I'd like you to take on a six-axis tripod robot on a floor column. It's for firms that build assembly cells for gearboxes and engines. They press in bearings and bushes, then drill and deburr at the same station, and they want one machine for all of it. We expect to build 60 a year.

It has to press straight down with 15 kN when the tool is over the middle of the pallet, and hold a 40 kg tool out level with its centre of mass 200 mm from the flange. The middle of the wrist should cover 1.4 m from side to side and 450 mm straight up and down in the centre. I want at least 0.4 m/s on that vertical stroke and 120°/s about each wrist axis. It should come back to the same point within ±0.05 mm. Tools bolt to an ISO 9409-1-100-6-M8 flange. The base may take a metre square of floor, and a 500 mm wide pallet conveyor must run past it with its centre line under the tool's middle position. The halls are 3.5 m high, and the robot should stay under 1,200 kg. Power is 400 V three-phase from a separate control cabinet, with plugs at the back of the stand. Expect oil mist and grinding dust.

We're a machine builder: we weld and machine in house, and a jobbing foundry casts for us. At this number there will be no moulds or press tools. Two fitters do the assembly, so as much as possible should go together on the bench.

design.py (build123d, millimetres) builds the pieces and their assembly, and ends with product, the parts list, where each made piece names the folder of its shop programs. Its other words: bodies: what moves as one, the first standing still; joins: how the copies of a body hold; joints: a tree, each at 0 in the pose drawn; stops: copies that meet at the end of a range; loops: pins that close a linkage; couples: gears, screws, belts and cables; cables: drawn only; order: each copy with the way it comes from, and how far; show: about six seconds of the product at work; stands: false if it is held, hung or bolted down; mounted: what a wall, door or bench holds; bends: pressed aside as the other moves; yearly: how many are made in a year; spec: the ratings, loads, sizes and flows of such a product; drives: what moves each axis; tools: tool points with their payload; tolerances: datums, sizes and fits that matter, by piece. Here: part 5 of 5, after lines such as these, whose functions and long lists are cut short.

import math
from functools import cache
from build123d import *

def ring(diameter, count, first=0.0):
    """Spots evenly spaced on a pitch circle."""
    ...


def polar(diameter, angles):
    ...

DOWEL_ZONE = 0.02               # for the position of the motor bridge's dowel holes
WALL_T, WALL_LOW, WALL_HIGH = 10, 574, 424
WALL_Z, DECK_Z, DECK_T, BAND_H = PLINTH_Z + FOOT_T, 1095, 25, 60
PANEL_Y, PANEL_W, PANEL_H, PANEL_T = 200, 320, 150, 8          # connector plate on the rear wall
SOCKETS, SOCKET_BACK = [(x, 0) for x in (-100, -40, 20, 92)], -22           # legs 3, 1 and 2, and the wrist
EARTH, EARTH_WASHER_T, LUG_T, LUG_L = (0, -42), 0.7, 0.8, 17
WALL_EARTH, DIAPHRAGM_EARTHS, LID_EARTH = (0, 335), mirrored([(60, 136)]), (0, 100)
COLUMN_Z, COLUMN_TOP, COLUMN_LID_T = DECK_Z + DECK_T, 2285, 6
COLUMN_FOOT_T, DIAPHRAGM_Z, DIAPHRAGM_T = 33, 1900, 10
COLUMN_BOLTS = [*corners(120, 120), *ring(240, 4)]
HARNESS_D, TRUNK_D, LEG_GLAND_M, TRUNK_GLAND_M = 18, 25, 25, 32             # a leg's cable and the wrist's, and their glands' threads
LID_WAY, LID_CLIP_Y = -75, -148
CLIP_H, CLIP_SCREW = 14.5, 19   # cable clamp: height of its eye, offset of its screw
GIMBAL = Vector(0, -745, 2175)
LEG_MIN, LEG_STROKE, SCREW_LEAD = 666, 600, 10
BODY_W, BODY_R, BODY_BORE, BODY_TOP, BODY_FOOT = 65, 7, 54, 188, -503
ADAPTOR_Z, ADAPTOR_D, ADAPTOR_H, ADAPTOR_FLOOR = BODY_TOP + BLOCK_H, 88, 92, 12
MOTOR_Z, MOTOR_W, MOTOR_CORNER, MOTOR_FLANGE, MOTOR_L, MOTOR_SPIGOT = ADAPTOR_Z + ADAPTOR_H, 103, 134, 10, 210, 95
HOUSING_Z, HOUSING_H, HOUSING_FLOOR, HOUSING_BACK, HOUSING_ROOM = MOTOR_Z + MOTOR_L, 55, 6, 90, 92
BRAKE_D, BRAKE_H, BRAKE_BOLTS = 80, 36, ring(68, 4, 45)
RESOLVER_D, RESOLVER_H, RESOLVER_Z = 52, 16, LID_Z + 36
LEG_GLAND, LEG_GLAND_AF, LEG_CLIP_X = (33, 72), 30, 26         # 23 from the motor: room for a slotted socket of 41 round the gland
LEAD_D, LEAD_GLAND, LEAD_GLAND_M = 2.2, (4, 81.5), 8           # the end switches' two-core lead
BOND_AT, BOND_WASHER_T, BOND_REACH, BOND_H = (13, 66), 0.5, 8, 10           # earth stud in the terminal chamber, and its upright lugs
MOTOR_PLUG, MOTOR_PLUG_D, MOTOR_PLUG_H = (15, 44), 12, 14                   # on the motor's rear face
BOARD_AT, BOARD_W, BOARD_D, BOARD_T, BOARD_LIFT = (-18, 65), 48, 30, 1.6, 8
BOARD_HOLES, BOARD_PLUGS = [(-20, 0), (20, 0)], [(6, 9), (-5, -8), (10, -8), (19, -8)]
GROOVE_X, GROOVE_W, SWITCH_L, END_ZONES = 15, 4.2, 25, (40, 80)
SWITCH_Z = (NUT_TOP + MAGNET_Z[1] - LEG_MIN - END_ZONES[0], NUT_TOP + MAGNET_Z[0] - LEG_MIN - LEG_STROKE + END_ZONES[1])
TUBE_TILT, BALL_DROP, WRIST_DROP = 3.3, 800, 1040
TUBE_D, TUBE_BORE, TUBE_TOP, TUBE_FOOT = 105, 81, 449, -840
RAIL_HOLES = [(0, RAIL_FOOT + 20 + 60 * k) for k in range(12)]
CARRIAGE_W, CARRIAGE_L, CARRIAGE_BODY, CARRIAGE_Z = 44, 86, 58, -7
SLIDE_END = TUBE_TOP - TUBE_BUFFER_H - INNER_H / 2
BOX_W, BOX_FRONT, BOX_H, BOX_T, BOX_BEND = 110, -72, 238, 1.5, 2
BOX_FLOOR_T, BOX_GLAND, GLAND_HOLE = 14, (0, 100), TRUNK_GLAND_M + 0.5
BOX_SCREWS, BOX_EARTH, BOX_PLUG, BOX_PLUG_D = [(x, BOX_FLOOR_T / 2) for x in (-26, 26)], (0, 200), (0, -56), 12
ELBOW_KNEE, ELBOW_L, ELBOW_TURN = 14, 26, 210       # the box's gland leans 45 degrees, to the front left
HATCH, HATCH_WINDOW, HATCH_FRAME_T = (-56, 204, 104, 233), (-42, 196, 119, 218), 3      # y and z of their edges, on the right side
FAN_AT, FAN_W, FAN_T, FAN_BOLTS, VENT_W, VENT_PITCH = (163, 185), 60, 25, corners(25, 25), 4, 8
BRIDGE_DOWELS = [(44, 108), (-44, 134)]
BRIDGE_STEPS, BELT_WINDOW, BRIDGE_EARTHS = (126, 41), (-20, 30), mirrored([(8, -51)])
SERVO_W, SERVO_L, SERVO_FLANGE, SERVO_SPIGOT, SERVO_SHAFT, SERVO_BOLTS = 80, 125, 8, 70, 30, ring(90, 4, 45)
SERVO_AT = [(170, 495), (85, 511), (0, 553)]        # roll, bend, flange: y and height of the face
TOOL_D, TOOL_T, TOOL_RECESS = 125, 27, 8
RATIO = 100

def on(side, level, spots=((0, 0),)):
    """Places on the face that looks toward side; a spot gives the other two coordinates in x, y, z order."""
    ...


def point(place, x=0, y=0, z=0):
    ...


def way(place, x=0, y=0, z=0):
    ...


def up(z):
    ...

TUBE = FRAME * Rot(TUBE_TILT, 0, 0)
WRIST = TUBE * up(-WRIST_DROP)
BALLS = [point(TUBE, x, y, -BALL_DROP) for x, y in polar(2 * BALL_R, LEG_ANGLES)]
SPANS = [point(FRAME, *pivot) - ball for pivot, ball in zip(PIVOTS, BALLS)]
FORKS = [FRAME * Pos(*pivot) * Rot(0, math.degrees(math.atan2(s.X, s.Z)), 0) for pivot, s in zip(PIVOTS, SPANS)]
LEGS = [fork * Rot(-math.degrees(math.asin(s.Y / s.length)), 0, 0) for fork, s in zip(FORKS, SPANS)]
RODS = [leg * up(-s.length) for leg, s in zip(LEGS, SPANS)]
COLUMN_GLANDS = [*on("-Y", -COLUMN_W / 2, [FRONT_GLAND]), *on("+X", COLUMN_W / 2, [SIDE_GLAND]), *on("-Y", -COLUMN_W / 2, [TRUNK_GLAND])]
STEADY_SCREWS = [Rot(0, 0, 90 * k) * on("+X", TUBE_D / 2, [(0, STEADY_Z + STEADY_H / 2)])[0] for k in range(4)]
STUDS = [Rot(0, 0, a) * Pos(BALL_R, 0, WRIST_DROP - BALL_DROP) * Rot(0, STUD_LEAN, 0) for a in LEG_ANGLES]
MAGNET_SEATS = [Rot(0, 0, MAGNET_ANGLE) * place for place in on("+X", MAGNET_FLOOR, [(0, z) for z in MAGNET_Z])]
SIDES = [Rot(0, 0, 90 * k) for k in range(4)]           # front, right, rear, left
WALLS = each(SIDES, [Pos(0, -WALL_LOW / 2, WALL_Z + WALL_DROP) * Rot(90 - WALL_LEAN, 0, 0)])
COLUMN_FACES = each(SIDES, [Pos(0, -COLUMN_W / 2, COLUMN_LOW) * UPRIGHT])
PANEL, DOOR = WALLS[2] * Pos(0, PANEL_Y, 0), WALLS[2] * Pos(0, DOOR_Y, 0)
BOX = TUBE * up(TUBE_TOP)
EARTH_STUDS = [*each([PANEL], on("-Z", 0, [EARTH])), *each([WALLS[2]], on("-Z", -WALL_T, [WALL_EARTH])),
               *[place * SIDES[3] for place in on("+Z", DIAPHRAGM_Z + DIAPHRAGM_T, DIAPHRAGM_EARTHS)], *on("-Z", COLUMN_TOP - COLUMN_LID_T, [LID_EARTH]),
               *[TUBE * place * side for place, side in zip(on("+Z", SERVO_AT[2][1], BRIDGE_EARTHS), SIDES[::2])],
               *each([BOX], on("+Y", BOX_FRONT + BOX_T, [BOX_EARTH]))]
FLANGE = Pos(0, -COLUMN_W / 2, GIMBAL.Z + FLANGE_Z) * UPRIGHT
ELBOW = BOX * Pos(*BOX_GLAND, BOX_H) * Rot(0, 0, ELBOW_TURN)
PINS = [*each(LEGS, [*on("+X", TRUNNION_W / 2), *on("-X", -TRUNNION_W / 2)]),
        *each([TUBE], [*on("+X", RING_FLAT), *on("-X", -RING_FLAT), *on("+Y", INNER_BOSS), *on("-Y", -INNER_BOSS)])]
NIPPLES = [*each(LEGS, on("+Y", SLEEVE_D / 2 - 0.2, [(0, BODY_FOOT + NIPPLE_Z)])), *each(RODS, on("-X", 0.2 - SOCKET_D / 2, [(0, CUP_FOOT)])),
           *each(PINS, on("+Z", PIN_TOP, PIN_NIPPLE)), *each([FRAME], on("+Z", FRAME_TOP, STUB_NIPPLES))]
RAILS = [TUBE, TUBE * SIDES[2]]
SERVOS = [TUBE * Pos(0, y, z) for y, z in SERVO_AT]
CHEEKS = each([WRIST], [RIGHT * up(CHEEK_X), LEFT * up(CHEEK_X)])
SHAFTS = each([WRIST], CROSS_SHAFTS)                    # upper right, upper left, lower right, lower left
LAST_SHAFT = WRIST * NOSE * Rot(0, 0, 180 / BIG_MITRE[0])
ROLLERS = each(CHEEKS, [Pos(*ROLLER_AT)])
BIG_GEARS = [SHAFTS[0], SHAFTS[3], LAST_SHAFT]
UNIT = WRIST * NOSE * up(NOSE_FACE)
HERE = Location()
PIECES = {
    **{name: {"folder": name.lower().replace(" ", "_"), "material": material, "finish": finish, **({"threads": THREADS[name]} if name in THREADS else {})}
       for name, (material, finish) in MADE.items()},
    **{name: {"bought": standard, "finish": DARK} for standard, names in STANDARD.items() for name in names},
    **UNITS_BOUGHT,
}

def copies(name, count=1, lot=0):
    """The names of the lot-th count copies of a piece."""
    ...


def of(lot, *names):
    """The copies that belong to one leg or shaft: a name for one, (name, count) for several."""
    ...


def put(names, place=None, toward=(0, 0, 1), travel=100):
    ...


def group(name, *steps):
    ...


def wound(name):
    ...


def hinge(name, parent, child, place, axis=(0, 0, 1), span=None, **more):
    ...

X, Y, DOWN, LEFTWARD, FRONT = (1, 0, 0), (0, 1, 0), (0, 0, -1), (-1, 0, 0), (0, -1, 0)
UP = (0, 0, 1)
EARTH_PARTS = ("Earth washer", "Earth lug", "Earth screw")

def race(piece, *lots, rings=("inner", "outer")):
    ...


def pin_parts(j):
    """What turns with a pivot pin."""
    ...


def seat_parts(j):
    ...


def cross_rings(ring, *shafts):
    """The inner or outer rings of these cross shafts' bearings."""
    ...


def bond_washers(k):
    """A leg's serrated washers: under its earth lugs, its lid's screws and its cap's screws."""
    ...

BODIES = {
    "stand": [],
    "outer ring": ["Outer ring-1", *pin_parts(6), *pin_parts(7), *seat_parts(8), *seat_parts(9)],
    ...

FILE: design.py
JOINTS = [
    # The ranges are those of each joint alone. The controller keeps the tube within 40 degrees to each side, 30 forward and 15 toward the column,
    # and within its slide, whose lower end is on buffers. So a leg reaches the end of its stroke only with the other two following
    hinge("ring tilt", "stand", "outer ring", TUBE, X, [-40 - TUBE_TILT, 40 - TUBE_TILT]),
    hinge("tube tilt", "outer ring", "inner ring", TUBE, Y, [-40, 40]),
    {"name": "tube slide", "type": "slide", "on": "inner ring", "moves": "tube", "at": GIMBAL, "axis": way(TUBE, *DOWN), "range": [-190, SLIDE_END]},
    hinge("roll", "tube", "wrist", WRIST, span=[-270, 270]),
    hinge("bend", "wrist", "bend body", WRIST, X, [-110, 110]),
    hinge("flange", "bend body", "flange", WRIST, span=[-300, 300]),
    hinge("roll rotor", "tube", "roll rotor", SERVOS[0]), hinge("bend rotor", "tube", "bend rotor", SERVOS[1]),
    hinge("roll shaft", "tube", "roll shaft", WRIST),
    hinge("bend shaft", "wrist", "bend shaft", WRIST), hinge("flange shaft", "wrist", "flange shaft", WRIST),
    hinge("bend cross shaft", "wrist", "bend cross shaft", SHAFTS[0]), hinge("flange cross shaft", "wrist", "flange cross shaft", SHAFTS[1], DOWN),
    hinge("bend input", "wrist", "bend input", WRIST, X), hinge("flange idler", "bend body", "flange idler", WRIST, X),
    hinge("flange input", "bend body", "flange input", WRIST),
    hinge("bend roller", "wrist", "bend roller", ROLLERS[0]), hinge("flange roller", "wrist", "flange roller", ROLLERS[1], DOWN),
]
COUPLES = [
    {"follows": "roll shaft", "drive": "roll", "ratio": -RATIO, "between": ["Roll reducer input-1", "Roll reducer output-1"], "unit": True},
    {"follows": "roll rotor", "drive": "roll shaft", "between": ["Motor pulley-1", "Roll pulley-1"], "belt": "Roll belt-1"},
    {"follows": "bend input", "drive": "bend", "ratio": RATIO + 1, "between": ["Bend generator-1", "Bend spline-1"], "unit": True},
    {"follows": "bend cross shaft", "drive": "bend input", "between": ["Side pulley-1", "Side pulley-3"], "belt": "Side belt-1"},
    {"follows": "bend shaft", "drive": "bend cross shaft", "ratio": -1, "between": ["Bend pinion-1", "Mitre gear-1"]},
    {"follows": "bend rotor", "drive": "bend shaft", "between": ["Motor pulley-2", "Bend pulley-1"], "belt": "Bend belt-1"},
    {"follows": "flange input", "drive": "flange", "ratio": -RATIO, "between": ["Reducer input-1", "Reducer output-1"], "unit": True},
    {"follows": "flange idler", "drive": "flange input", "ratio": -1, "between": ["Mitre gear-2", "Mitre gear-3"]},
    {"follows": "flange cross shaft", "drive": "flange idler", "between": ["Side pulley-2", "Side pulley-4"], "belt": "Side belt-2"},
    {"follows": "flange shaft", "drive": "flange cross shaft", "ratio": -1, "between": ["Flange pinion-1", "Small mitre gear-1"]},
    {"follows": "bend roller", "drive": "bend input", "between": ["Roller-1", "Side pulley-3"], "belt": "Side belt-1", "crossed": True},
    {"follows": "flange roller", "drive": "flange idler", "between": ["Roller-2", "Side pulley-4"], "belt": "Side belt-2", "crossed": True},
]
# Roll: 2.4 Nm x 100 x 0.7. Bend: that less its mitres and belt; it holds the payload level with its centre 250 off the flange, and its peak pulls 270 N
# in the side belt. Flange: the limits of its reducer. The amplifiers keep to these peaks. Each brake holds 2.4 Nm at its motor.
# The flange's motor also turns with the bend, by a hundredth
DRIVES = [
    {"joint": "roll", "by": of(0, "Wrist motor stator", "Wrist motor rotor"), "rated": 165, "peak": 430, "speed": 150, "brake": True},
    {"joint": "bend", "by": of(1, "Wrist motor stator", "Wrist motor rotor"), "rated": 160, "peak": 300, "speed": 150, "brake": True, "with": "roll"},
    {"joint": "flange", "by": of(2, "Wrist motor stator", "Wrist motor rotor"), "rated": 87, "peak": 204, "speed": 200, "brake": True, "with": "roll"},
]
LOOPS = []


def joined(how, piece, names):
    return [[name, piece, how] for name in names]


PEDESTAL_WALLS = ["Pedestal front-1", "Pedestal side-1", "Pedestal rear-1", "Pedestal side-2"]
COLUMN_WALLS = of(0, "Column front", "Column right", "Column rear", "Column left")
JOINS = [
    # MAG fillet welds on the stand, TIG on the box
    *joined("weld", "Floor plate-1", of(0, ("Plinth wall", 4), ("Plinth post", 4))), *joined("weld", "Plinth top-1", copies("Plinth wall", 4)),
    *joined("weld", "Pedestal foot-1", PEDESTAL_WALLS), *joined("weld", "Pedestal deck-1", [*PEDESTAL_WALLS, "Pedestal band-1"]),
    *[[walls[k - 1], walls[k], "weld"] for walls in (PEDESTAL_WALLS, COLUMN_WALLS) for k in range(4)],
    *joined("weld", "Column foot-1", COLUMN_WALLS), *joined("weld", "Diaphragm-1", COLUMN_WALLS), *joined("weld", "Box wrap-1", of(0, "Box side", "Hatch frame")),
    *joined("press", "Column front-1", copies("Flange dowel", 2)), ["Lid grommet-1", "Column lid-1", "snap"], ["Box plug-1", "Box wrap-1", "snap"],
    *[[*of(k, "Coding pin", "Socket"), "press"] for k in range(3)],
    *joined("press", "Frame-1", of(0, ("Frame dowel", 2), ("Bracket dowel", 2), ("Diamond pin", 2))),
    *joined("press", "Gimbal bracket-1", seat_parts(6)), *joined("press", "Gimbal bracket-2", seat_parts(7)),
    *joined("press", "Outer ring-1", seat_parts(8) + seat_parts(9)), *joined("press", "Centre tube-1", copies("Tube dowel", 2)),
    *joined("press", "Box floor-1", of(0, "Roll shaft bearing outer", ("Bridge dowel", 2))), ["Roll shaft bearing outer-2", "Shaft steady-1", "press"],
    *joined("glue", "Roll shaft-1", copies("Roll shaft bearing inner", 2)),         # push fits, with retaining compound
    *joined("press", "Roll shaft-1", copies("Outer needle bearing", 2)), *joined("press", "Bend shaft-1", copies("Inner needle bearing", 2)),
    ["Roll seal-1", "Head-1", "press"], *joined("press", "Input housing-1", copies("Pinion bearing outer", 2)),
    *joined("glue", "Bend pinion-1", copies("Pinion bearing inner", 2)), ["Hub bearing inner-1", "Bend hub-1", "glue"],     # the same
    ["Pinion circlip-1", "Bend pinion-1", "snap"], ["Foot bearing inner-1", "Flange pinion-1", "press"],
    *joined("press", "Bend hub-1", copies("Hub dowel", 6)), ["Bend bearing inner-1", "Bend trunnion-1", "press"],
    *joined("press", "Bend body-1", ["Hub bearing outer-1", "Pinion sleeve-1"]), ["Bend generator-1", "Cross shaft-3", "press"],
    *joined("press", "Pinion shaft-1", race("Shaft bearing", 4, 5, rings=["inner"])), ["Shaft circlip-1", "Pinion sleeve-1", "snap"],
    *[join for k in range(4) for join in joined("press", f"Cross shaft-{k + 1}", cross_rings("inner", k))],
    *[[f"Pulley circlip-{k + 1}", seat, "snap"] for k, seat in enumerate(("Wrist fork-1", "Wrist fork-1", "Bend hub-1", "Bend trunnion-1"))],
]
for k, (fork, leg, span) in enumerate(zip(FORKS, LEGS, SPANS)):
    n = k + 1
    BODIES[f"fork {n}"] = of(k, "Leg fork", ("Stub bearing cone", 2), "Stub locknut") + seat_parts(2 * k) + seat_parts(2 * k + 1)
    BODIES[f"leg {n}"] = of(k + 2, "Gland") + of(k + 1, "Conduit clip", "Clip screw") + pin_parts(2 * k) + pin_parts(2 * k + 1) + of(
        k, "Leg body", "Service plug", "Trunnion collar", "Bearing block", "Top buffer", ("Thrust bearing outer", 2), "Thrust shim", "Motor adaptor",
        ("Adaptor screw", 4), "Leg motor stator", ("Motor screw", 4), "Brake housing", "Brake", ("Brake screw", 4), ("Board post", 2),
        "Terminal board", ("Board screw", 2), "Housing lid", ("Lid screw", 4), "Resolver stator", "Resolver shim", "Resolver cap", ("Resolver cap screw", 3),
        "End collar", "Foot buffer", ("Collar screw", 4), "Rod bush", "Wiper", "Grease nipple", "Breather", ("End switch", 2), "Lead gland", ("Bond lug", 2),
        "Bond screw") + [washer for washers in bond_washers(k) for washer in washers]
    BODIES[f"screw {n}"] = of(k + 3, "Hub set screw") + of(
        k, "Ball screw", ("Thrust bearing inner", 2), "Screw locknut", "Tip guide", "Tip washer", "Tip nut", "Screw hub", "Leg spider", "Motor hub",
        "Hub set screw", "Leg motor rotor", "Brake disc", "Resolver rotor", "Resolver nut")
    BODIES[f"rod {n}"] = of(k + 3, "Grease nipple") + of(
        k, "Ball nut", "Nut carrier", ("Magnet", 2), ("Wear ring", 2), ("Guide key", 2), "Rod", "Ball socket", "Ball cup", "Seat ring", "Seat lock")
    lean, pitch = math.degrees(math.atan2(span.X, span.Z)), -math.degrees(math.asin(span.Y / span.length))
    JOINTS += [
        hinge(f"fork {n}", "stand", f"fork {n}", fork, Y, [-52 - lean, 52 - lean]),
        hinge(f"pivot {n}", f"fork {n}", f"leg {n}", fork, X, [-49.5 - pitch, 49.5 - pitch]),
        {"name": f"leg {n}", "type": "slide", "on": f"leg {n}", "moves": f"rod {n}", "at": point(leg), "axis": way(leg, *DOWN),
         "range": [LEG_MIN - span.length, LEG_MIN + LEG_STROKE - span.length]},
        hinge(f"screw {n}", f"leg {n}", f"screw {n}", leg),
    ]
    COUPLES.append({"follows": f"screw {n}", "drive": f"leg {n}", "ratio": 360 / SCREW_LEAD, "between": of(k, "Ball screw", "Ball nut"), "unit": True})
    # 9.5 Nm on a 10 lead at 0.88. Weight and payload ask at most 3.2 kN of a leg in the workspace; the brake holds 7.5 kN. The 15 kN press is rated
    # along the tube, which asks 4.8 kN of each leg when it is plumb; across the tube the controller limits the force to what the legs give.
    DRIVES.append({"joint": f"leg {n}", "by": of(k, "Leg motor stator", "Leg motor rotor"), "rated": 5200, "peak": 12000, "speed": 500, "brake": True})
    LOOPS.append({"between": [f"rod {n}", "tube"], "type": "ball", "at": BALLS[k], "axis": way(leg, *UP)})
    JOINS += [
        *joined("press", f"Leg fork-{n}", copies("Stub bearing cone", 2, k) + seat_parts(2 * k) + seat_parts(2 * k + 1)),
        [f"Stub seal-{n}", f"Stub cap-{n}", "press"], [f"Ball cup-{n}", f"Ball socket-{n}", "press"], [f"Service plug-{n}", f"Leg body-{n}", "press"],
        *joined("press", f"Ball screw-{n}", copies("Thrust bearing inner", 2, k)), *joined("press", f"Bearing block-{n}", copies("Thrust bearing outer", 2, k)),
        *joined("press", f"End collar-{n}", of(k, "Rod bush", "Wiper")),
        [f"Brake disc-{n}", f"Leg motor rotor-{n}", "press"],       # its hub is pressed on, and the disc slides on the hub's splines
        [f"Trunnion collar-{n}", f"Leg body-{n}", "glue"],          # epoxy takes up its play; the pins' dogs lock it
        [f"Top buffer-{n}", f"Bearing block-{n}", "glue"], [f"Foot buffer-{n}", f"End collar-{n}", "glue"],
        *joined("glue", f"Nut carrier-{n}", copies("Magnet", 2, k)), *joined("glue", f"Leg body-{n}", copies("End switch", 2, k)),
    ]


# ---------------------------------------------------------------- order of assembly
def earth_steps(j):
    return [put(part, EARTH_STUDS[j], UP, 20) for part in of(j, *EARTH_PARTS)]


def stand_steps():
    """The column is set on the standing pedestal and centred by the band's screws; its bolts are then tightened through the door."""
    return [
        put("Floor plate-1"), put(copies("Plinth post", 4), HERE, UP, 50), *[put(wall, HERE, UP, 150) for wall in copies("Plinth wall", 4)],
        put("Plinth top-1", HERE, UP, 50),
        group("pedestal", put("Pedestal foot-1"), *[put(PEDESTAL_WALLS[k], WALLS[k], UP, 60) for k in (1, 3, 0, 2)], put("Pedestal deck-1", HERE, UP, 50),
              put("Pedestal band-1", HERE, UP, 50)),
        put("@pedestal", HERE, UP, 50), put(copies("Foot bolt", 4), HERE, UP, 110),
        group("column", put("Column front-1"), *[put(COLUMN_WALLS[k], COLUMN_FACES[k], UP, 60) for k in (1, 3, 2)], put("Diaphragm-1", HERE, UP, 420),
              put("Column foot-1", HERE, DOWN, 60), *earth_steps(2), *earth_steps(3), put(copies("Flange dowel", 2), FLANGE, UP, 40)),
        put("@column", HERE, UP, 100), *[put(copies("Band screw", 2, k), side, Y, 60) for k, side in enumerate(SIDES)],
        *[{"put": of(k, "Column bolt"), "path": [(0, 0, -250), (-x, WALL_HIGH / 4 - y, 0), (0, WALL_HIGH, 0)]} for k, (x, y) in enumerate(COLUMN_BOLTS)],
        *earth_steps(1),
        group("panel", put("Connector plate-1"), put(of(0, ("Socket", 3), "Wrist socket"), PANEL, UP, 40), put(copies("Coding pin", 3), PANEL, UP, 30),
              put(of(0, ("Socket nut", 3), "Wrist socket nut"), PANEL, DOWN, 40), *earth_steps(0)),
        put("@panel", PANEL, UP, 50), put(copies("Plate screw", 4), PANEL, UP, 30), put("Pedestal door-1", DOOR, UP, 30), put(copies("Door screw", 6), DOOR, UP, 30),
        put(["Gland-1", "Trunk gland-1"], FLANGE, UP, 30), put("Gland-2", HERE, X, 30),
        group("lid", put("Column lid-1"), *earth_steps(4)), put("@lid", HERE, UP, 30),
        put(of(0, ("Column lid screw", 4), "Lid grommet", "Conduit clip"), HERE, UP, 40), put("Clip screw-1", HERE, UP, 40),
    ]


def fork_steps(k):
    """The bearings are preloaded on the bench, and the cartridge is pushed into the frame."""
    fork, cones = FORKS[k], lambda j: race("Stub bearing", 2 * k + j, rings=("cone", "cup"))
    return [
        group(f"cap {k + 1}", put(of(k, "Stub cap")), put(of(k, "Stub seal"), fork, FRONT, 20)),
        group(f"fork {k + 1}", put(of(k, "Leg fork")), put(f"@cap {k + 1}", fork, Y, 120), put(cones(0), fork, Y, 110), put(of(k, "Stub spacer"), fork, Y, 90),
              put(of(k, "Stub shim"), fork, Y, 60), put(cones(1), fork, Y, 50), put(of(k, "Stub locknut"), fork, Y, 30)),
        put(f"@fork {k + 1}", fork, FRONT, 800 if k == 0 else 120), put(copies("Stub cap screw", 4, k), fork, FRONT, 200),
    ]


def pin_steps(j):
    """Seal and cup are pressed into their seat; the pin gets its shim, cone, O-ring and nipple on the bench, and is screwed in."""
    out, (pin, shim, cone, o_ring, nipple) = PINS[j], pin_parts(j)
    return [put(of(j, "Pin seal"), out, UP, 50), put(of(j, "Pin bearing cup"), out, UP, 50),
            group(f"pin {j + 1}", put(pin), put(shim, out, DOWN, 50), put(cone, out, DOWN, 50), wound(o_ring), put(nipple, out, UP, 10)),
            put(f"@pin {j + 1}", out, UP, 80 if j in (6, 7) else 55)]


def frame_steps():
    return [
        group("frame", put("Frame-1"), put(copies("Frame dowel", 2), HERE, Y, 40), put("Frame flange-1", HERE, Y, 40),
              put(copies("Frame bolt", 8), HERE, Y, 60),
              put(copies("Lifting eye", 2) + copies("Grease nipple", len(NIPPLES))[-3:], HERE, UP, 40),
              put(of(0, ("Bracket dowel", 2), ("Diamond pin", 2)), HERE, FRONT, 100)),
        put("@frame", HERE, FRONT, 40), put(copies("Flange bolt", 4), HERE, FRONT, 80), *fork_steps(0),
        group("ring", put("Outer ring-1"), *[step for j in (0, 1) for step in (put(f"Gimbal bracket-{j + 1}", PINS[6 + j], UP, 30), *pin_steps(6 + j))]),
        put("@ring", HERE, FRONT, 400), put(copies("Bracket bolt", 4), HERE, FRONT, 100), *fork_steps(1), *fork_steps(2),
    ]


def rail_steps(j):
    """The carriage is pushed aside for the screws that it covers."""
    rail, screws = RAILS[j], copies("Rail screw", len(RAIL_HOLES), j)
    covered = [screw for screw, (_, z) in zip(screws, RAIL_HOLES) if abs(z - CARRIAGE_Z) < CARRIAGE_L / 2 + 8]
    return [put(of(j, "Rail", "Carriage"), rail, Y, 40), put([screw for screw in screws if screw not in covered], rail, Y, 40),
            {**put(covered, rail, Y, 40), "aside": {f"Carriage-{j + 1}": way(rail, z=75)}}]


def drive_shaft_steps():
    """Each shaft is filled on the bench, and goes into the tube or the shaft round it while both ends of that are open to view."""
    def filled(shaft, needles, *stack):
        return [put(shaft), put(f"{needles}-2", TUBE, DOWN, 30), *[put(part, TUBE, UP, 1450) for part in stack], put(f"{needles}-1", TUBE, UP, 30)]

    return [
        group("steady", put("Shaft steady-1"), put(race("Roll shaft bearing", 1), TUBE, UP, 30)),
        group("roll shaft", *filled("Roll shaft-1", "Outer needle bearing", "Outer spacer-1", "Outer bush-1", "Outer spacer-2"), put("@steady", TUBE, DOWN, 650)),
        put("@roll shaft", TUBE, UP, 1400), *[put(of(j, "Steady screw"), TUBE * out, UP, 20) for j, out in enumerate(STEADY_SCREWS)],
        group("box floor", put("Box floor-1"), put(race("Roll shaft bearing", 0), TUBE, UP, 30), put(copies("Bridge dowel", 2), TUBE, UP, 30),
              put(copies("Tube buffer", 4), TUBE, DOWN, 20)),
        put("@box floor", TUBE, UP, 50), put(copies("Floor screw", 8), TUBE, UP, 40),
        put("Roll pulley-1", TUBE, UP, 30), put("Top set screw-3", TUBE, X, 30), put("Roll belt-1", TUBE, UP, 30),
        group("bend shaft", *filled("Bend shaft-1", "Inner needle bearing", *of(0, "Inner spacer", "Inner bush"), *of(1, "Inner spacer", "Inner bush"), "Inner spacer-3"),
              put("Bend pulley-1", TUBE, UP, 30), put("Top set screw-4", TUBE, X, 30)),
        put("@bend shaft", TUBE, UP, 1450), put("Bend belt-1", TUBE, UP, 30),
        group("flange shaft", put("Flange shaft-1"), put("Shaft hub-1", TUBE, UP, 30), put("Top set screw-5", TUBE, X, 20), put("Top spider-1", TUBE, UP, 30)),
        put("@flange shaft", TUBE, UP, 1500),
    ]


def box_steps():
    """The belts lie on the shafts' pulleys. Each belt motor is let down into its belt on its slide, drawn back and screwed tight.
    The leads are plugged in through the hatch, with the cover in place."""
    def motor(j, part, set_screw, *more):
        return group(f"wrist motor {j + 1}", put(of(j, "Wrist motor stator", "Wrist motor rotor")), *more, put(part, TUBE, DOWN, 40), put(set_screw, TUBE, X, 40))

    def belt_motor(j):
        return [motor(j, of(j, "Motor pulley"), of(j, "Top set screw"), put(of(j, "Motor slide"), TUBE, DOWN, 40),
                      put(copies("Wrist motor screw", 4, j), TUBE, UP, 140)),
                put(f"@wrist motor {j + 1}", TUBE, UP, 220), put(copies("Slide washer", 4, j), TUBE, UP, 20), put(copies("Slide screw", 4, j), TUBE, UP, 160)]

    return [
        put("Motor bridge-1", TUBE, UP, 100), *[put(copies("Bridge screw", 3, j), TUBE, DOWN, 40) for j in (0, 1)], *earth_steps(5), *earth_steps(6),
        *belt_motor(0), *belt_motor(1), motor(2, "Servo hub-1", "Top set screw-6"), put("@wrist motor 3", TUBE, UP, 220),
        put(copies("Wrist motor screw", 4, 2), TUBE, UP, 200),
        group("box", put("Box wrap-1"), put("Box side-1", TUBE, LEFTWARD, 20), put("Hatch frame-1", TUBE, X, 20),
              put(["Elbow gland-1", "Box plug-1"], TUBE, UP, 30), put("Gland nut-1", TUBE, DOWN, 260), put("Box earth screw-1", TUBE, FRONT, 20),
              *[put(part, TUBE, Y, 20) for part in (*of(7, *EARTH_PARTS[:2]), "Earth nut-1")]),
        put("@box", TUBE, UP, 260), put(copies("Box screw", 2), TUBE, FRONT, 20), put(copies("Box screw", 2, 1), TUBE, Y, 20),
        group("hatch", put("Hatch-1"), put("Fan-1", TUBE, LEFTWARD, 20), put(copies("Fan screw", 4), TUBE, X, 20)),
        put("@hatch", TUBE, X, 40), put(copies("Hatch washer", 6), TUBE, X, 10), put(copies("Hatch screw", 6), TUBE, X, 20),
    ]


def ball_steps(k):
    """The joint is closed and preloaded on the bench; a key through the socket then screws its stud into the head."""
    rod, stud = RODS[k], WRIST * STUDS[k]
    return [group(f"ball {k + 1}", put(of(k, "Ball socket")), put(of(k, "Ball cup"), rod, DOWN, 40), put(of(k, "Ball stud"), rod, DOWN, 40),
                  put(of(k, "Seat ring"), rod, DOWN, 60), put(of(k, "Seat lock"), rod, X, 10), put(of(k + 3, "Grease nipple"), rod, LEFTWARD, 10),
                  put(of(k, "Ball boot"), stud, DOWN, 40)),
            put(f"@ball {k + 1}", stud, UP, 40)]


def tube_steps():
    """The tube is built on the bench with its shafts and motors, and lowered through the outer ring. The head and the wrist are then offered up
    to the shafts' ends, which a hand turns until their flats enter."""
    return [
        group("tube", put("Centre tube-1"), put("Tube dowel-1", TUBE, UP, 30), put("Tube dowel-2", TUBE, DOWN, 30), *rail_steps(0), *rail_steps(1),
              put("Inner ring-1", TUBE, UP, 520), put("Fitting plate-1", TUBE, UP, 70),
              *[put(copies("Carriage screw", 4, j), rail, Y, 50) for j, rail in enumerate(RAILS)], *drive_shaft_steps(), *box_steps()),
        put("@tube", TUBE, UP, 1050), *pin_steps(8), *pin_steps(9),
        put("Head-1", TUBE, DOWN, 210), put(copies("Head screw", 8), TUBE, DOWN, 130), *[step for k in range(3) for step in ball_steps(k)],
        put(of(0, "Roll reducer case", "Roll reducer output", "Roll reducer input"), TUBE, DOWN, 130), put(copies("Roll reducer screw", 12), TUBE, DOWN, 70),
        put("Roll seal-1", TUBE, DOWN, 60),
    ]


def shaft_steps(out, shaft, inner_race, outer_race, circlip):
    """Both bearings are pressed on to a short shaft by their inner rings. It then slides into its bore."""
    name = shaft.lower()
    return [group(name, put(shaft), put(inner_race, out, DOWN, 40), put(outer_race, out, UP, 40)), put(f"@{name}", out, UP, 90), put(circlip, out, UP, 30)]


def cross_steps(j):
    return shaft_steps(SHAFTS[j], f"Cross shaft-{j + 1}", race("Shaft bearing", j), race("Pulley bearing", j), of(j, "Pulley circlip"))


def gear_steps(j):
    return [put(of(j, "Gear spacer"), BIG_GEARS[j], DOWN, 40), put(of(j, "Mitre gear"), BIG_GEARS[j], DOWN, 40), put(of(j, "Gear set screw"), BIG_GEARS[j], X, 20)]


def pulley_steps(j):
    return [put(of(j, "Side pulley"), SHAFTS[j], UP, 30), put(of(j, "Side set screw"), SHAFTS[j], X, 20)]


def cheek_steps(j):
    """The belt goes on slack, and the eccentric tensions it to 0.45 of its peak pull: 120 N a strand for the bend, 90 N for the flange.
    The lower pulley's set screw is reached with an angled key."""
    cheek = CHEEKS[j]
    return [*pulley_steps(j), put(of(j, "Side belt"), cheek, UP, 30), *pulley_steps(j + 2), put(of(j, "Eccentric", "Roller"), cheek, UP, 30),
            put(of(j, "Roller screw"), cheek, UP, 30), put(of(j, "Side cover"), cheek, UP, 30),
            put(of(j, "Belt hood"), cheek, UP, 30), put(of(j, ("Cover screw", 3), ("Hood screw", 2)), cheek, UP, 40)]


def wrist_steps():
    right, left = SHAFTS[2:]
    return [
        group("pinion", put("Input housing-1"), put(race("Pinion bearing", 1), WRIST, DOWN, 40), put(race("Pinion bearing", 0), WRIST, DOWN, 40),
              put("Bend pinion-1", WRIST, DOWN, 40), put("Pinion circlip-1", WRIST, UP, 20)),
        group("flange pinion", put("Flange pinion-1"), put(race("Foot bearing", 0), WRIST, DOWN, 20)),
        group("wrist fork", put("Wrist fork-1"), put("Wrist nipple-3", WRIST, Y, 70), put("Drain plug-3", WRIST, FRONT, 70), put("@flange pinion", WRIST, UP, 60),
              put(["Mitre gear-1", "Small mitre gear-1"], WRIST, UP, 60), put("Gear spacer-1", SHAFTS[0], UP, 60), put("Small gear spacer-1", SHAFTS[1], UP, 70),
              *cross_steps(0), *cross_steps(1), put(["Gear set screw-1", "Gear set screw-4"], WRIST, UP, 30), put("@pinion", WRIST, UP, 30)),
        put("@wrist fork", WRIST, DOWN, 70), put(copies("Fork screw", 8), WRIST, DOWN, 230),
        group("flange drive", put("Pinion sleeve-1"),
              *shaft_steps(LAST_SHAFT, "Pinion shaft-1", race("Shaft bearing", 4), race("Shaft bearing", 5), "Shaft circlip-1"), *gear_steps(2)),
        group("bend body", put("Bend body-1"), put("@flange drive", UNIT, UP, 90), put(of(0, "Reducer case", "Reducer output", "Reducer input"), UNIT, UP, 40),
              put("Nose ring-1", UNIT, UP, 40), put(copies("Nose screw", 12), UNIT, UP, 70),
              put(copies("Wrist nipple", 2), WRIST, Y, 20), put(copies("Drain plug", 2), WRIST, UP, 20), put("Gear baffle-1", right, UP, 60),
              put(of(0, "Bend spline", "Bend flexspline", "Bend generator"), right, UP, 60), put(copies("Bend reducer screw", 10), right, UP, 70),
              put(race("Hub bearing", 0), right, UP, 30)),
        group("hub", put("Bend hub-1"), put(copies("Hub dowel", 6), right, DOWN, 40)),
        put("@bend body", WRIST, DOWN, 150), put("@hub", right, UP, 60),
        put(of(0, ("Hub screw", 9), ("Flexspline screw", 8)), right, UP, 40), *cross_steps(2),
        group("idler", put("Bend trunnion-1"), put(race("Bend bearing", 0), left, UP, 40), *cross_steps(3), *gear_steps(1)),
        put("@idler", left, UP, 90), put(copies("Trunnion screw", 4), left, UP, 40), put("Bend shim-1", left, UP, 30),
        *cheek_steps(0), *cheek_steps(1),
        put("Tool flange-1", UNIT, UP, 30), put(copies("Output screw", 8), UNIT, UP, 50),
    ]


def leg_steps(k):
    leg, n = LEGS[k], k + 1
    one = lambda toward, travel, *names: put(of(k, *names), leg, toward, travel)
    stud_washer, lid_washers, cap_washers = (put(washers, leg, UP, 60) for washers in bond_washers(k))
    return [
        group(f"screw {n}", put(of(k, "Ball screw", "Ball nut")), one(DOWN, 700, "Nut carrier"), one(DOWN, 50, "Tip guide"), one(DOWN, 30, "Tip washer"),
              one(DOWN, 30, "Tip nut"), one(DOWN, 600, "Rod"), put(copies("Magnet", 2, k), leg * MAGNET_SEATS[0], UP, 20),
              *map(wound, copies("Wear ring", 2, k)), put(f"Guide key-{2 * k + 1}", leg, Y, 20), put(f"Guide key-{2 * k + 2}", leg, FRONT, 20)),
        group(f"collar {n}", put(of(k, "End collar")), one(DOWN, 70, "Rod bush"), one(DOWN, 20, "Wiper"), one(UP, 50, "Foot buffer"),
              one(Y, 20, "Grease nipple", "Breather")),
        group(f"block {n}", put(of(k, "Bearing block")), one(DOWN, 20, "Top buffer")),
        group(f"motor {n}", put(of(k, "Leg motor stator", "Leg motor rotor")), one(DOWN, 50, "Motor hub"), put(f"Hub set screw-{n + 3}", leg, X, 20)),
        group(f"housing {n}", put(of(k, "Brake housing")), put(of(k + 2, "Gland") + of(k, "Lead gland"), leg, DOWN, 30), stud_washer,
              *[put(lug, leg, UP, 60) for lug in copies("Bond lug", 2, k)], one(UP, 60, "Bond screw")),
        group(f"leg {n}", put(of(k, "Leg body")), one(Y, 20, ("End switch", 2)), one(UP, 230, "Trunnion collar"), put(f"@screw {n}", leg, UP, 1030),
              put(f"@collar {n}", leg, DOWN, 350), one(DOWN, 80, ("Collar screw", 4)),
              put(f"@block {n}", leg, UP, 110), *[put(race("Thrust bearing", 2 * k + j), leg, UP, 90) for j in (0, 1)], one(UP, 60, "Thrust shim"),
              one(UP, 60, "Screw locknut"), one(UP, 40, "Screw hub"), one(X, 20, "Hub set screw"),
              one(UP, 30, "Leg spider"), one(UP, 80, "Motor adaptor"), one(UP, 180, ("Adaptor screw", 4)), put(f"@motor {n}", leg, UP, 70),
              one(UP, 240, ("Motor screw", 4)),
              put(f"@housing {n}", leg, UP, 150), one(UP, 120, "Brake", "Brake disc"), one(UP, 80, ("Brake screw", 4)), one(UP, 70, ("Board post", 2)),
              one(UP, 60, "Terminal board"), one(UP, 60, ("Board screw", 2)), one(UP, 80, "Housing lid"), lid_washers, one(UP, 60, ("Lid screw", 4)),
              one(UP, 40, "Resolver stator", "Resolver rotor"),
              one(UP, 20, "Resolver nut"), one(UP, 20, "Resolver shim"), one(UP, 30, "Resolver cap"), cap_washers, one(UP, 40, ("Resolver cap screw", 3)),
              put(of(k + 1, "Conduit clip"), leg, Y, 20), put(of(k + 1, "Clip screw"), leg, Y, 30), one(X, 20, "Service plug")),
        # As the leg is lowered, the socket is turned on to the rod by its flats.
        put(f"@leg {n}", leg, UP, 920), *pin_steps(2 * k), *pin_steps(2 * k + 1),
    ]


ORDER = [*stand_steps(), *frame_steps(), *tube_steps(), *wrist_steps(), *[step for k in range(3) for step in leg_steps(k)]]

# ---------------------------------------------------------------- cables
EARTH_GREEN = "#9bb52a plastic"
SOCKET_BACKS = PANEL * up(PANEL_T + SOCKET_BACK)


def via(body, place, spot, heading):
    return [body, point(place, *spot), way(place, *heading).normalized()]


def cable(d, *through, finish="black rubber"):
    return {"d": d, "finish": finish, "through": list(through)}


def arch(body, place, a, b, z):
    """Up from a to height z, over in a half circle and down to b."""
    across = Vector(b[0] - a[0], b[1] - a[1])
    top = ((a[0] + b[0]) / 2, (a[1] + b[1]) / 2, z + across.length / 2)
    return [via(body, place, a, UP), via(body, place, (*a[:2], z), UP), via(body, place, top, across),
            via(body, place, (*b[:2], z), DOWN), via(body, place, b, DOWN)]


def arc(body, place, centre, radius, *angles):
    """Round a centre (x, z) in a place's xz plane, by angles that rise from +x toward +z."""
    return [via(body, place, (centre[0] + x, 0, centre[1] + z), Vector(-z, 0, x) * (angles[-1] - angles[0])) for x, z in polar(2 * radius, angles)]


def riser(socket):
    """From a socket's cable clamp up through the deck and the diaphragm, where nothing moves"""
    x, y, z = point(SOCKET_BACKS, *socket)
    return [via("stand", SOCKET_BACKS, socket, DOWN),
            *[via("stand", HERE, spot, UP) for spot in ((x, y - 130, z + 130), (x / 2, 0, DECK_Z - 50), (x / 2, 0, DIAPHRAGM_Z))]]


def out_of_lid():
    z = COLUMN_TOP + CLIP_H
    return [via("stand", HERE, (LID_WAY, LID_CLIP_Y + 88, z - 80), UP), *[via("stand", HERE, (LID_WAY, LID_CLIP_Y + y, z), FRONT) for y in (8, -12)]]


def out_of_gland(gland):
    inside = point(gland, z=-115)
    return [via("stand", HERE, (inside.X, inside.Y, inside.Z - 90), UP), *[via("stand", gland, (0, 0, z), UP) for z in (-25, 25)]]


def into_elbow():
    """Up beside the box and over into its gland."""
    r, lean = 3.1 * TRUNK_D, math.sqrt(0.5)
    centre = ((ELBOW_L + r) * lean, ELBOW_KNEE + (ELBOW_L - r) * lean)
    return [via("tube", ELBOW, (centre[0] + r, 0, -0.7 * BOX_H), UP), *arc("tube", ELBOW, centre, r, 0, 45, 90, 135),
            via("tube", ELBOW, (12 * lean, 0, ELBOW_KNEE + 12 * lean), (-1, 0, -1))]


def up_leg(k):
    """Through the clamp on the adaptor, and on to the gland."""
    clip = (LEG_CLIP_X, MOTOR_W / 2 + CLIP_H)
    return [via(f"leg {k + 1}", LEGS[k], spot, UP) for spot in ((*clip, MOTOR_Z - 22), (*clip, MOTOR_Z + 8), (*LEG_GLAND, HOUSING_Z - 25), (*LEG_GLAND, HOUSING_Z + 2))]


def into_lug(body, stud):
    return [via(body, stud, (LUG_L + 18, 0, EARTH_WASHER_T + 17.5), DOWN), *[via(body, stud, (x, 0, EARTH_WASHER_T + 2.5), LEFTWARD) for x in (LUG_L + 3, LUG_L)]]


def out_of_lug(body, stud):
    return [[body, spot, -heading] for body, spot, heading in reversed(into_lug(body, stud))]


def leg_leads(k):
    """In the terminal chamber, where the cable is stripped: the phases to the motor's plug, the earth core to the housing's stud and from there to
    the motor, the screened pairs to J1, J2 to the resolver, J3 to the brake and J4 to the end switches."""
    body, place, top = f"leg {k + 1}", LEGS[k] * up(HOUSING_Z), HOUSING_FLOOR + BOARD_LIFT + BOARD_T
    j1, j2, j3, j4 = ((BOARD_AT[0] + x, BOARD_AT[1] + y, top) for x, y in BOARD_PLUGS)
    gland, plug = Vector(*LEG_GLAND, 2), Vector(*MOTOR_PLUG, MOTOR_PLUG_H)
    lugs = [(BOND_AT[0], BOND_AT[1] + s * BOND_REACH, HOUSING_FLOOR + BOND_WASHER_T + BOND_H) for s in (1, -1)]
    inward, groove = (18, -37, 0), lambda z, x=0: via(body, LEGS[k], (GROOVE_X + x, (BODY_W - GROOVE_W) / 2, z), UP)
    return [
        *[cable(2.8, *arch(body, place, tuple(gland + (x + 1, -4, 0)), tuple(plug + (x, 1, 0)), 20), finish="orange plastic") for x in (-3, 0, 3)],
        cable(2.6, *arch(body, place, tuple(gland + (-4, 0, 0)), lugs[0], 22), finish=EARTH_GREEN),
        cable(2.6, *arch(body, place, lugs[1], tuple(plug + (-3, -3, 0)), 22), finish=EARTH_GREEN),
        cable(6, *arch(body, place, tuple(gland + (1, 4.5, 0)), j1, 26), finish="green plastic"),
        *[cable(1.2, groove(SWITCH_Z[1] + SWITCH_L / 2, x), groove(SWITCH_Z[0] - SWITCH_L / 2, x)) for x in (-1, 1)],
        cable(LEAD_D, groove(SWITCH_Z[0] + SWITCH_L / 2), groove(BODY_TOP - 45), via(body, LEGS[k], (8, ADAPTOR_D / 2 + 2, ADAPTOR_Z), UP),
              *[via(body, LEGS[k], (-2, MOTOR_W / 2 + 2, z), UP) for z in (MOTOR_Z - 15, HOUSING_Z - 80)],
              *arch(body, place, (*LEAD_GLAND, -16), j4, 22)),
        cable(3, via(body, place, j2, UP), via(body, place, (*j2[:2], 36), UP), via(body, place, (j2[0] + 5, j2[1] - 10.5, 47.5), inward),
              via(body, place, (-10, 30.5, 47.5), inward),
              via(body, place, (-5, 20, 59), UP), via(body, place, (-5, 20, RESOLVER_Z - HOUSING_Z), UP), finish="grey plastic"),
        cable(3, via(body, place, j3, UP), via(body, place, (*j3[:2], 22), UP), via(body, place, (j3[0], j3[1] - 12, 34), FRONT),
              via(body, place, (j3[0], BRAKE_D / 2 - 0.6, 34), FRONT), finish="grey plastic"),
    ]


def box_leads():
    """From the gland: a hybrid lead to each wrist motor's plug, the fan's pair, and an earth lead to the motor bridge; from there a strap to the cover."""
    z, r = TUBE_TOP + BOX_H - 8, 31
    roll, bend, flange, fan, earth = (Vector(BOX_GLAND[0] + x, BOX_GLAND[1] + y, z) for x, y in ring(11.8, 3, 90) + polar(20, (30, 150)))
    (y4, z4), (y5, z5), (y6, _) = ((a + 32, b + SERVO_L - 9) for a, b in SERVO_AT)
    down = lambda x, y, z: via("tube", TUBE, (x, y, z), DOWN)
    turn = lambda x, *more: arc("tube", TUBE * Pos(x, 0, 0) * SIDES[1], *more)
    last = turn(flange.X, (flange.Y - r, z), r, 0, -60, -120)
    leads = [turn(0, (roll.Y + r, z), r, 180, 270) + turn(0, (y4 - r, z - 2 * r), r, 90, 0) + [down(0, y4, z4)],
             [down(*bend), via("tube", TUBE, (bend.X, (bend.Y + y5) / 2, (z + z5) / 2), (0, 0.86, -1)), down(bend.X, y5, z5)],
             [*last, ["tube", last[-1][1] + last[-1][2] * 13, last[-1][2]]]]
    fan_x, side = BOX_W / 2 - BOX_T + HATCH_FRAME_T - FAN_T / 2, -BRIDGE_EARTHS[0][0] - LUG_L - 18
    return [
        *[cable(10, *lead, finish="orange plastic") for lead in leads],
        *[cable(1.5, down(fan.X, fan.Y + s, z), via("tube", TUBE, (fan.X + 15, fan.Y + s, z - 15), X), down(fan_x, fan.Y + s, z - 35),
                via("tube", TUBE, (fan_x, FAN_AT[0] - FAN_W / 2, z - 60 + s), Y), finish=finish) for s, finish in ((1, "red plastic"), (-1, "black plastic"))],
        cable(3, down(*earth), via("tube", TUBE, (earth.X - 15, earth.Y, z - 15), LEFTWARD), via("tube", TUBE, (side, earth.Y - 20, z - 15), FRONT),
              via("tube", TUBE, (side, BRIDGE_EARTHS[0][1] + 16, z - 15), FRONT), down(side, BRIDGE_EARTHS[0][1], z - 31),
              *into_lug("tube", EARTH_STUDS[6]), finish=EARTH_GREEN),
        cable(3, *out_of_lug("tube", EARTH_STUDS[5]), via("tube", BOX, (-side, BRIDGE_EARTHS[0][1] - 8, BOX_EARTH[1] - 25), UP),
              *into_lug("tube", EARTH_STUDS[7])[1:], finish=EARTH_GREEN),
    ]

def stand_earths():
    """From the earth contacts of the legs' sockets to the diaphragm, the rear wall and the connector plate; and from the diaphragm to the lid."""
    back = lambda j, y: via("stand", SOCKET_BACKS, (SOCKETS[j][0], y), DOWN)
    stand = lambda spot, heading: via("stand", HERE, spot, heading)
    (x, y), (left, _) = DIAPHRAGM_EARTHS
    top, inner = DIAPHRAGM_Z + DIAPHRAGM_T + EARTH_WASHER_T + 2.5, y - LUG_L - 18
    routes = [[back(0, 12), stand((x + 30, 170, 480), UP), stand((25, 62, DECK_Z - 50), UP), stand((x, inner, DIAPHRAGM_Z - 50), UP), stand((x, inner, top - 15), UP),
               *into_lug("stand", EARTH_STUDS[2])[1:]],
              [back(1, 12), via("stand", SOCKET_BACKS, (SOCKETS[1][0] + 5, 40, -30), Y), via("stand", WALLS[2], (LUG_L + 18, WALL_EARTH[1] - 25, -50), Y),
               *into_lug("stand", EARTH_STUDS[1])],
              [back(2, -12), via("stand", SOCKET_BACKS, (SOCKETS[2][0] + 8, -27, -22), (0.5, -1, 0)), *into_lug("stand", EARTH_STUDS[0])],
              [*out_of_lug("stand", EARTH_STUDS[3]), stand((0, 60, DIAPHRAGM_Z + 200), X), stand((LUG_L + 18, LID_EARTH[1], COLUMN_TOP - 80), UP),
               *into_lug("stand", EARTH_STUDS[4])[1:]]]
    return [cable(3, *route, finish=EARTH_GREEN) for route in routes]


# The controller stands in a cabinet of its own; everything ends at the four sockets in the pedestal's rear wall. A coding pin tells the legs' apart.
#   400 V 3-phase, 10 kVA      cabinet mains -> main switch and 16 A breaker -> rectifier -> six servo amplifiers
#   leg motors 1 to 3          amplifier 1 to 3, 6.5 A, 16 A peak -> sockets 2, 3, 1 -> hybrid cable of 18 (4 x 1.5 mm2 and six screened pairs: 16 contacts)
#                              -> keyed plug on the motor's rear face
#   wrist motors 4 to 6        amplifier 4 to 6, 1.8 A, 5.5 A peak -> wrist socket -> cable of 25 (45 of 49 contacts) -> a hybrid lead of 10 to each motor's plug
#                              (4 x 0.75 mm2 and five pairs)
#   24 V DC, 5 A, brakes       a brake output for each axis: legs 0.6 A -> board J1.7/8 -> J3; wrist 0.4 A in the hybrid leads.
#                              Each coil is clamped at about 40 V by a suppressor diode (legs: D1), so that its brake closes in 30 ms
#   24 V DC, 0.13 A, fan       from the same supply, ahead of the stop chain -> wrist socket -> a pair of its own in the cable
#   7 V 5 kHz, 50 mA, resolvers  resolver card, three screened pairs an axis: legs -> board J1.1-6 -> J2; wrist in the hybrid leads.
#                              The card counts the turns, on a battery while the mains are off. A pin masters each axis: in a leg's service hole,
#                              and in the holes of fork and head, of cheek and bend body, and of flange and nose ring
#   24 V, 10 mA, thermal switches  one pair to each motor's plug -> the amplifier's input; in the legs it is not drawn
#   stop chain, 24 V, two channels  emergency stops, gate and enabling switch open the brake supply at once; the amplifiers brake and hold, and a safety
#                              relay opens the two drive contactors 0.3 s later (stop category 1)
#   end switches, 24 V, 10 mA  two in series on each leg -> board J4 -> J1.9/10 -> the amplifier's limit input and the safety relay. While one is open, whatever
#                              the resolver's count says, the amplifier keeps to 125 mm/s and its rated current. It brakes to that within 8 mm; if it
#                              doesn't, the relay opens the stop chain and the brake takes 25 more
#   earth                      a core to each motor, in the legs by way of a stud in the brake housing, to which serrated washers bond lid and cap;
#                              2.5 mm2 to lugs on bare pads of the connector plate, the pedestal, the column, its lid, the motor bridge
#                              and the box's cover. The bolted faces of column, flange and frame are bare too
# Each cable is clamped where it leaves the column and where it reaches its leg or the box, and has all its slack in the free arc between.
# The wrist's has 1520 free and bows out to the left; the farthest corner of the workspace takes 1450 with bends of 7.5 diameters.
# The left leg's has 1010 free and bows out beside it; that leg's farthest corner takes 870, and 950 with the gimbal at the end of its own range.
CABLES = [
    cable(HARNESS_D, *riser(SOCKETS[1]), *out_of_gland(COLUMN_GLANDS[1]), via("stand", HERE, (330, -175, 2215), (0, -1, 0.2)),
          via("stand", HERE, (190, -325, 2265), (-1, 0, 0.2)), *up_leg(0)),
    cable(HARNESS_D, *riser(SOCKETS[2]), *out_of_lid(), via("stand", HERE, (-325, -525, 2265), (-0.7, -0.7, 0)),
          via("stand", HERE, (-330, -840, 2295), (0.5, -0.5, 0.7)), *up_leg(1)),
    cable(HARNESS_D, *riser(SOCKETS[0]), *out_of_gland(COLUMN_GLANDS[0]), via("stand", HERE, (420, -400, 2310), (0.65, -0.75, 0.2)),
          via("stand", HERE, (450, -620, 2375), (-0.15, -1, 0.25)), *up_leg(2)),
    cable(TRUNK_D, *riser(SOCKETS[3]), *out_of_gland(COLUMN_GLANDS[2]), via("stand", HERE, (-420, -650, 2255), (0, -1, 0.1)),
          via("stand", HERE, (-355, -810, 2360), (0.5, -0.4, 1)), *into_elbow()),
    *[lead for k in range(3) for lead in leg_leads(k)], *box_leads(), *stand_earths(),
]


def dowel_holes(d, places):
    """Reamed in one set-up and held to a close position, so that any box floor takes any motor bridge."""
    return {"features": [{"at": place.position, "d": d, "size": "H7", "position": DOWEL_ZONE} for place in places]}


product = {
    "name": "Six-axis tripod robot on a floor column",
    "yearly": 60,
    "pieces": PIECES,
    "bodies": BODIES,
    "joins": JOINS,
    "joints": JOINTS,
    "stops": [{"joint": "tube slide", "at": SLIDE_END, "between": ["Tube buffer-1", "Inner ring-1"]}],
    "bends": [of(k, "Ball boot", "Seat ring") for k in range(3)],
    "loops": LOOPS,
    "couples": COUPLES,
    "drives": DRIVES,
    "tools": [{"on": "Tool flange-1", "at": point(UNIT, z=TOOL_T), "payload_kg": 40}],
    "cables": CABLES,
    "order": ORDER,
    "tolerances": {
        # Each pair is screwed together on the bench, reamed for its dowels through both pieces, cleaned and numbered as a set;
        # so is the bend hub with its bought flexspline.
        "together": [["Frame flange", "Frame"], ["Bend hub", "Wrist fork"]],
        "Box floor": dowel_holes(6, on("+Z", BOX_FLOOR_T / 2, BRIDGE_DOWELS)),
        "Motor bridge": dowel_holes(6, on("+Z", 5, BRIDGE_DOWELS)),
    },
    "show": [
        {"move": {"leg 1": 230, "leg 2": 270, "leg 3": 90, "bend": -50}, "seconds": 1.4},
        {"move": {"roll": 140, "flange": 180, "bend": 65}, "seconds": 1.2},
        {"move": {"leg 1": 230, "leg 2": 90, "leg 3": 270, "roll": -60, "bend": 30}, "seconds": 1.4},
        {"move": {"leg 1": 380, "leg 2": 350, "leg 3": 350, "roll": 0, "bend": 0, "flange": -130}, "seconds": 1.2},
        {"move": {"leg 1": 0, "leg 2": 0, "leg 3": 0, "flange": 0}, "seconds": 1.2},
    ],
    "stands": False,
    "mounted": ["Floor plate-1"],
    "spec": {"grams": 1040000, "volts": 400, "mates": [["Tool flange-1", "PCD 100"]]},
}
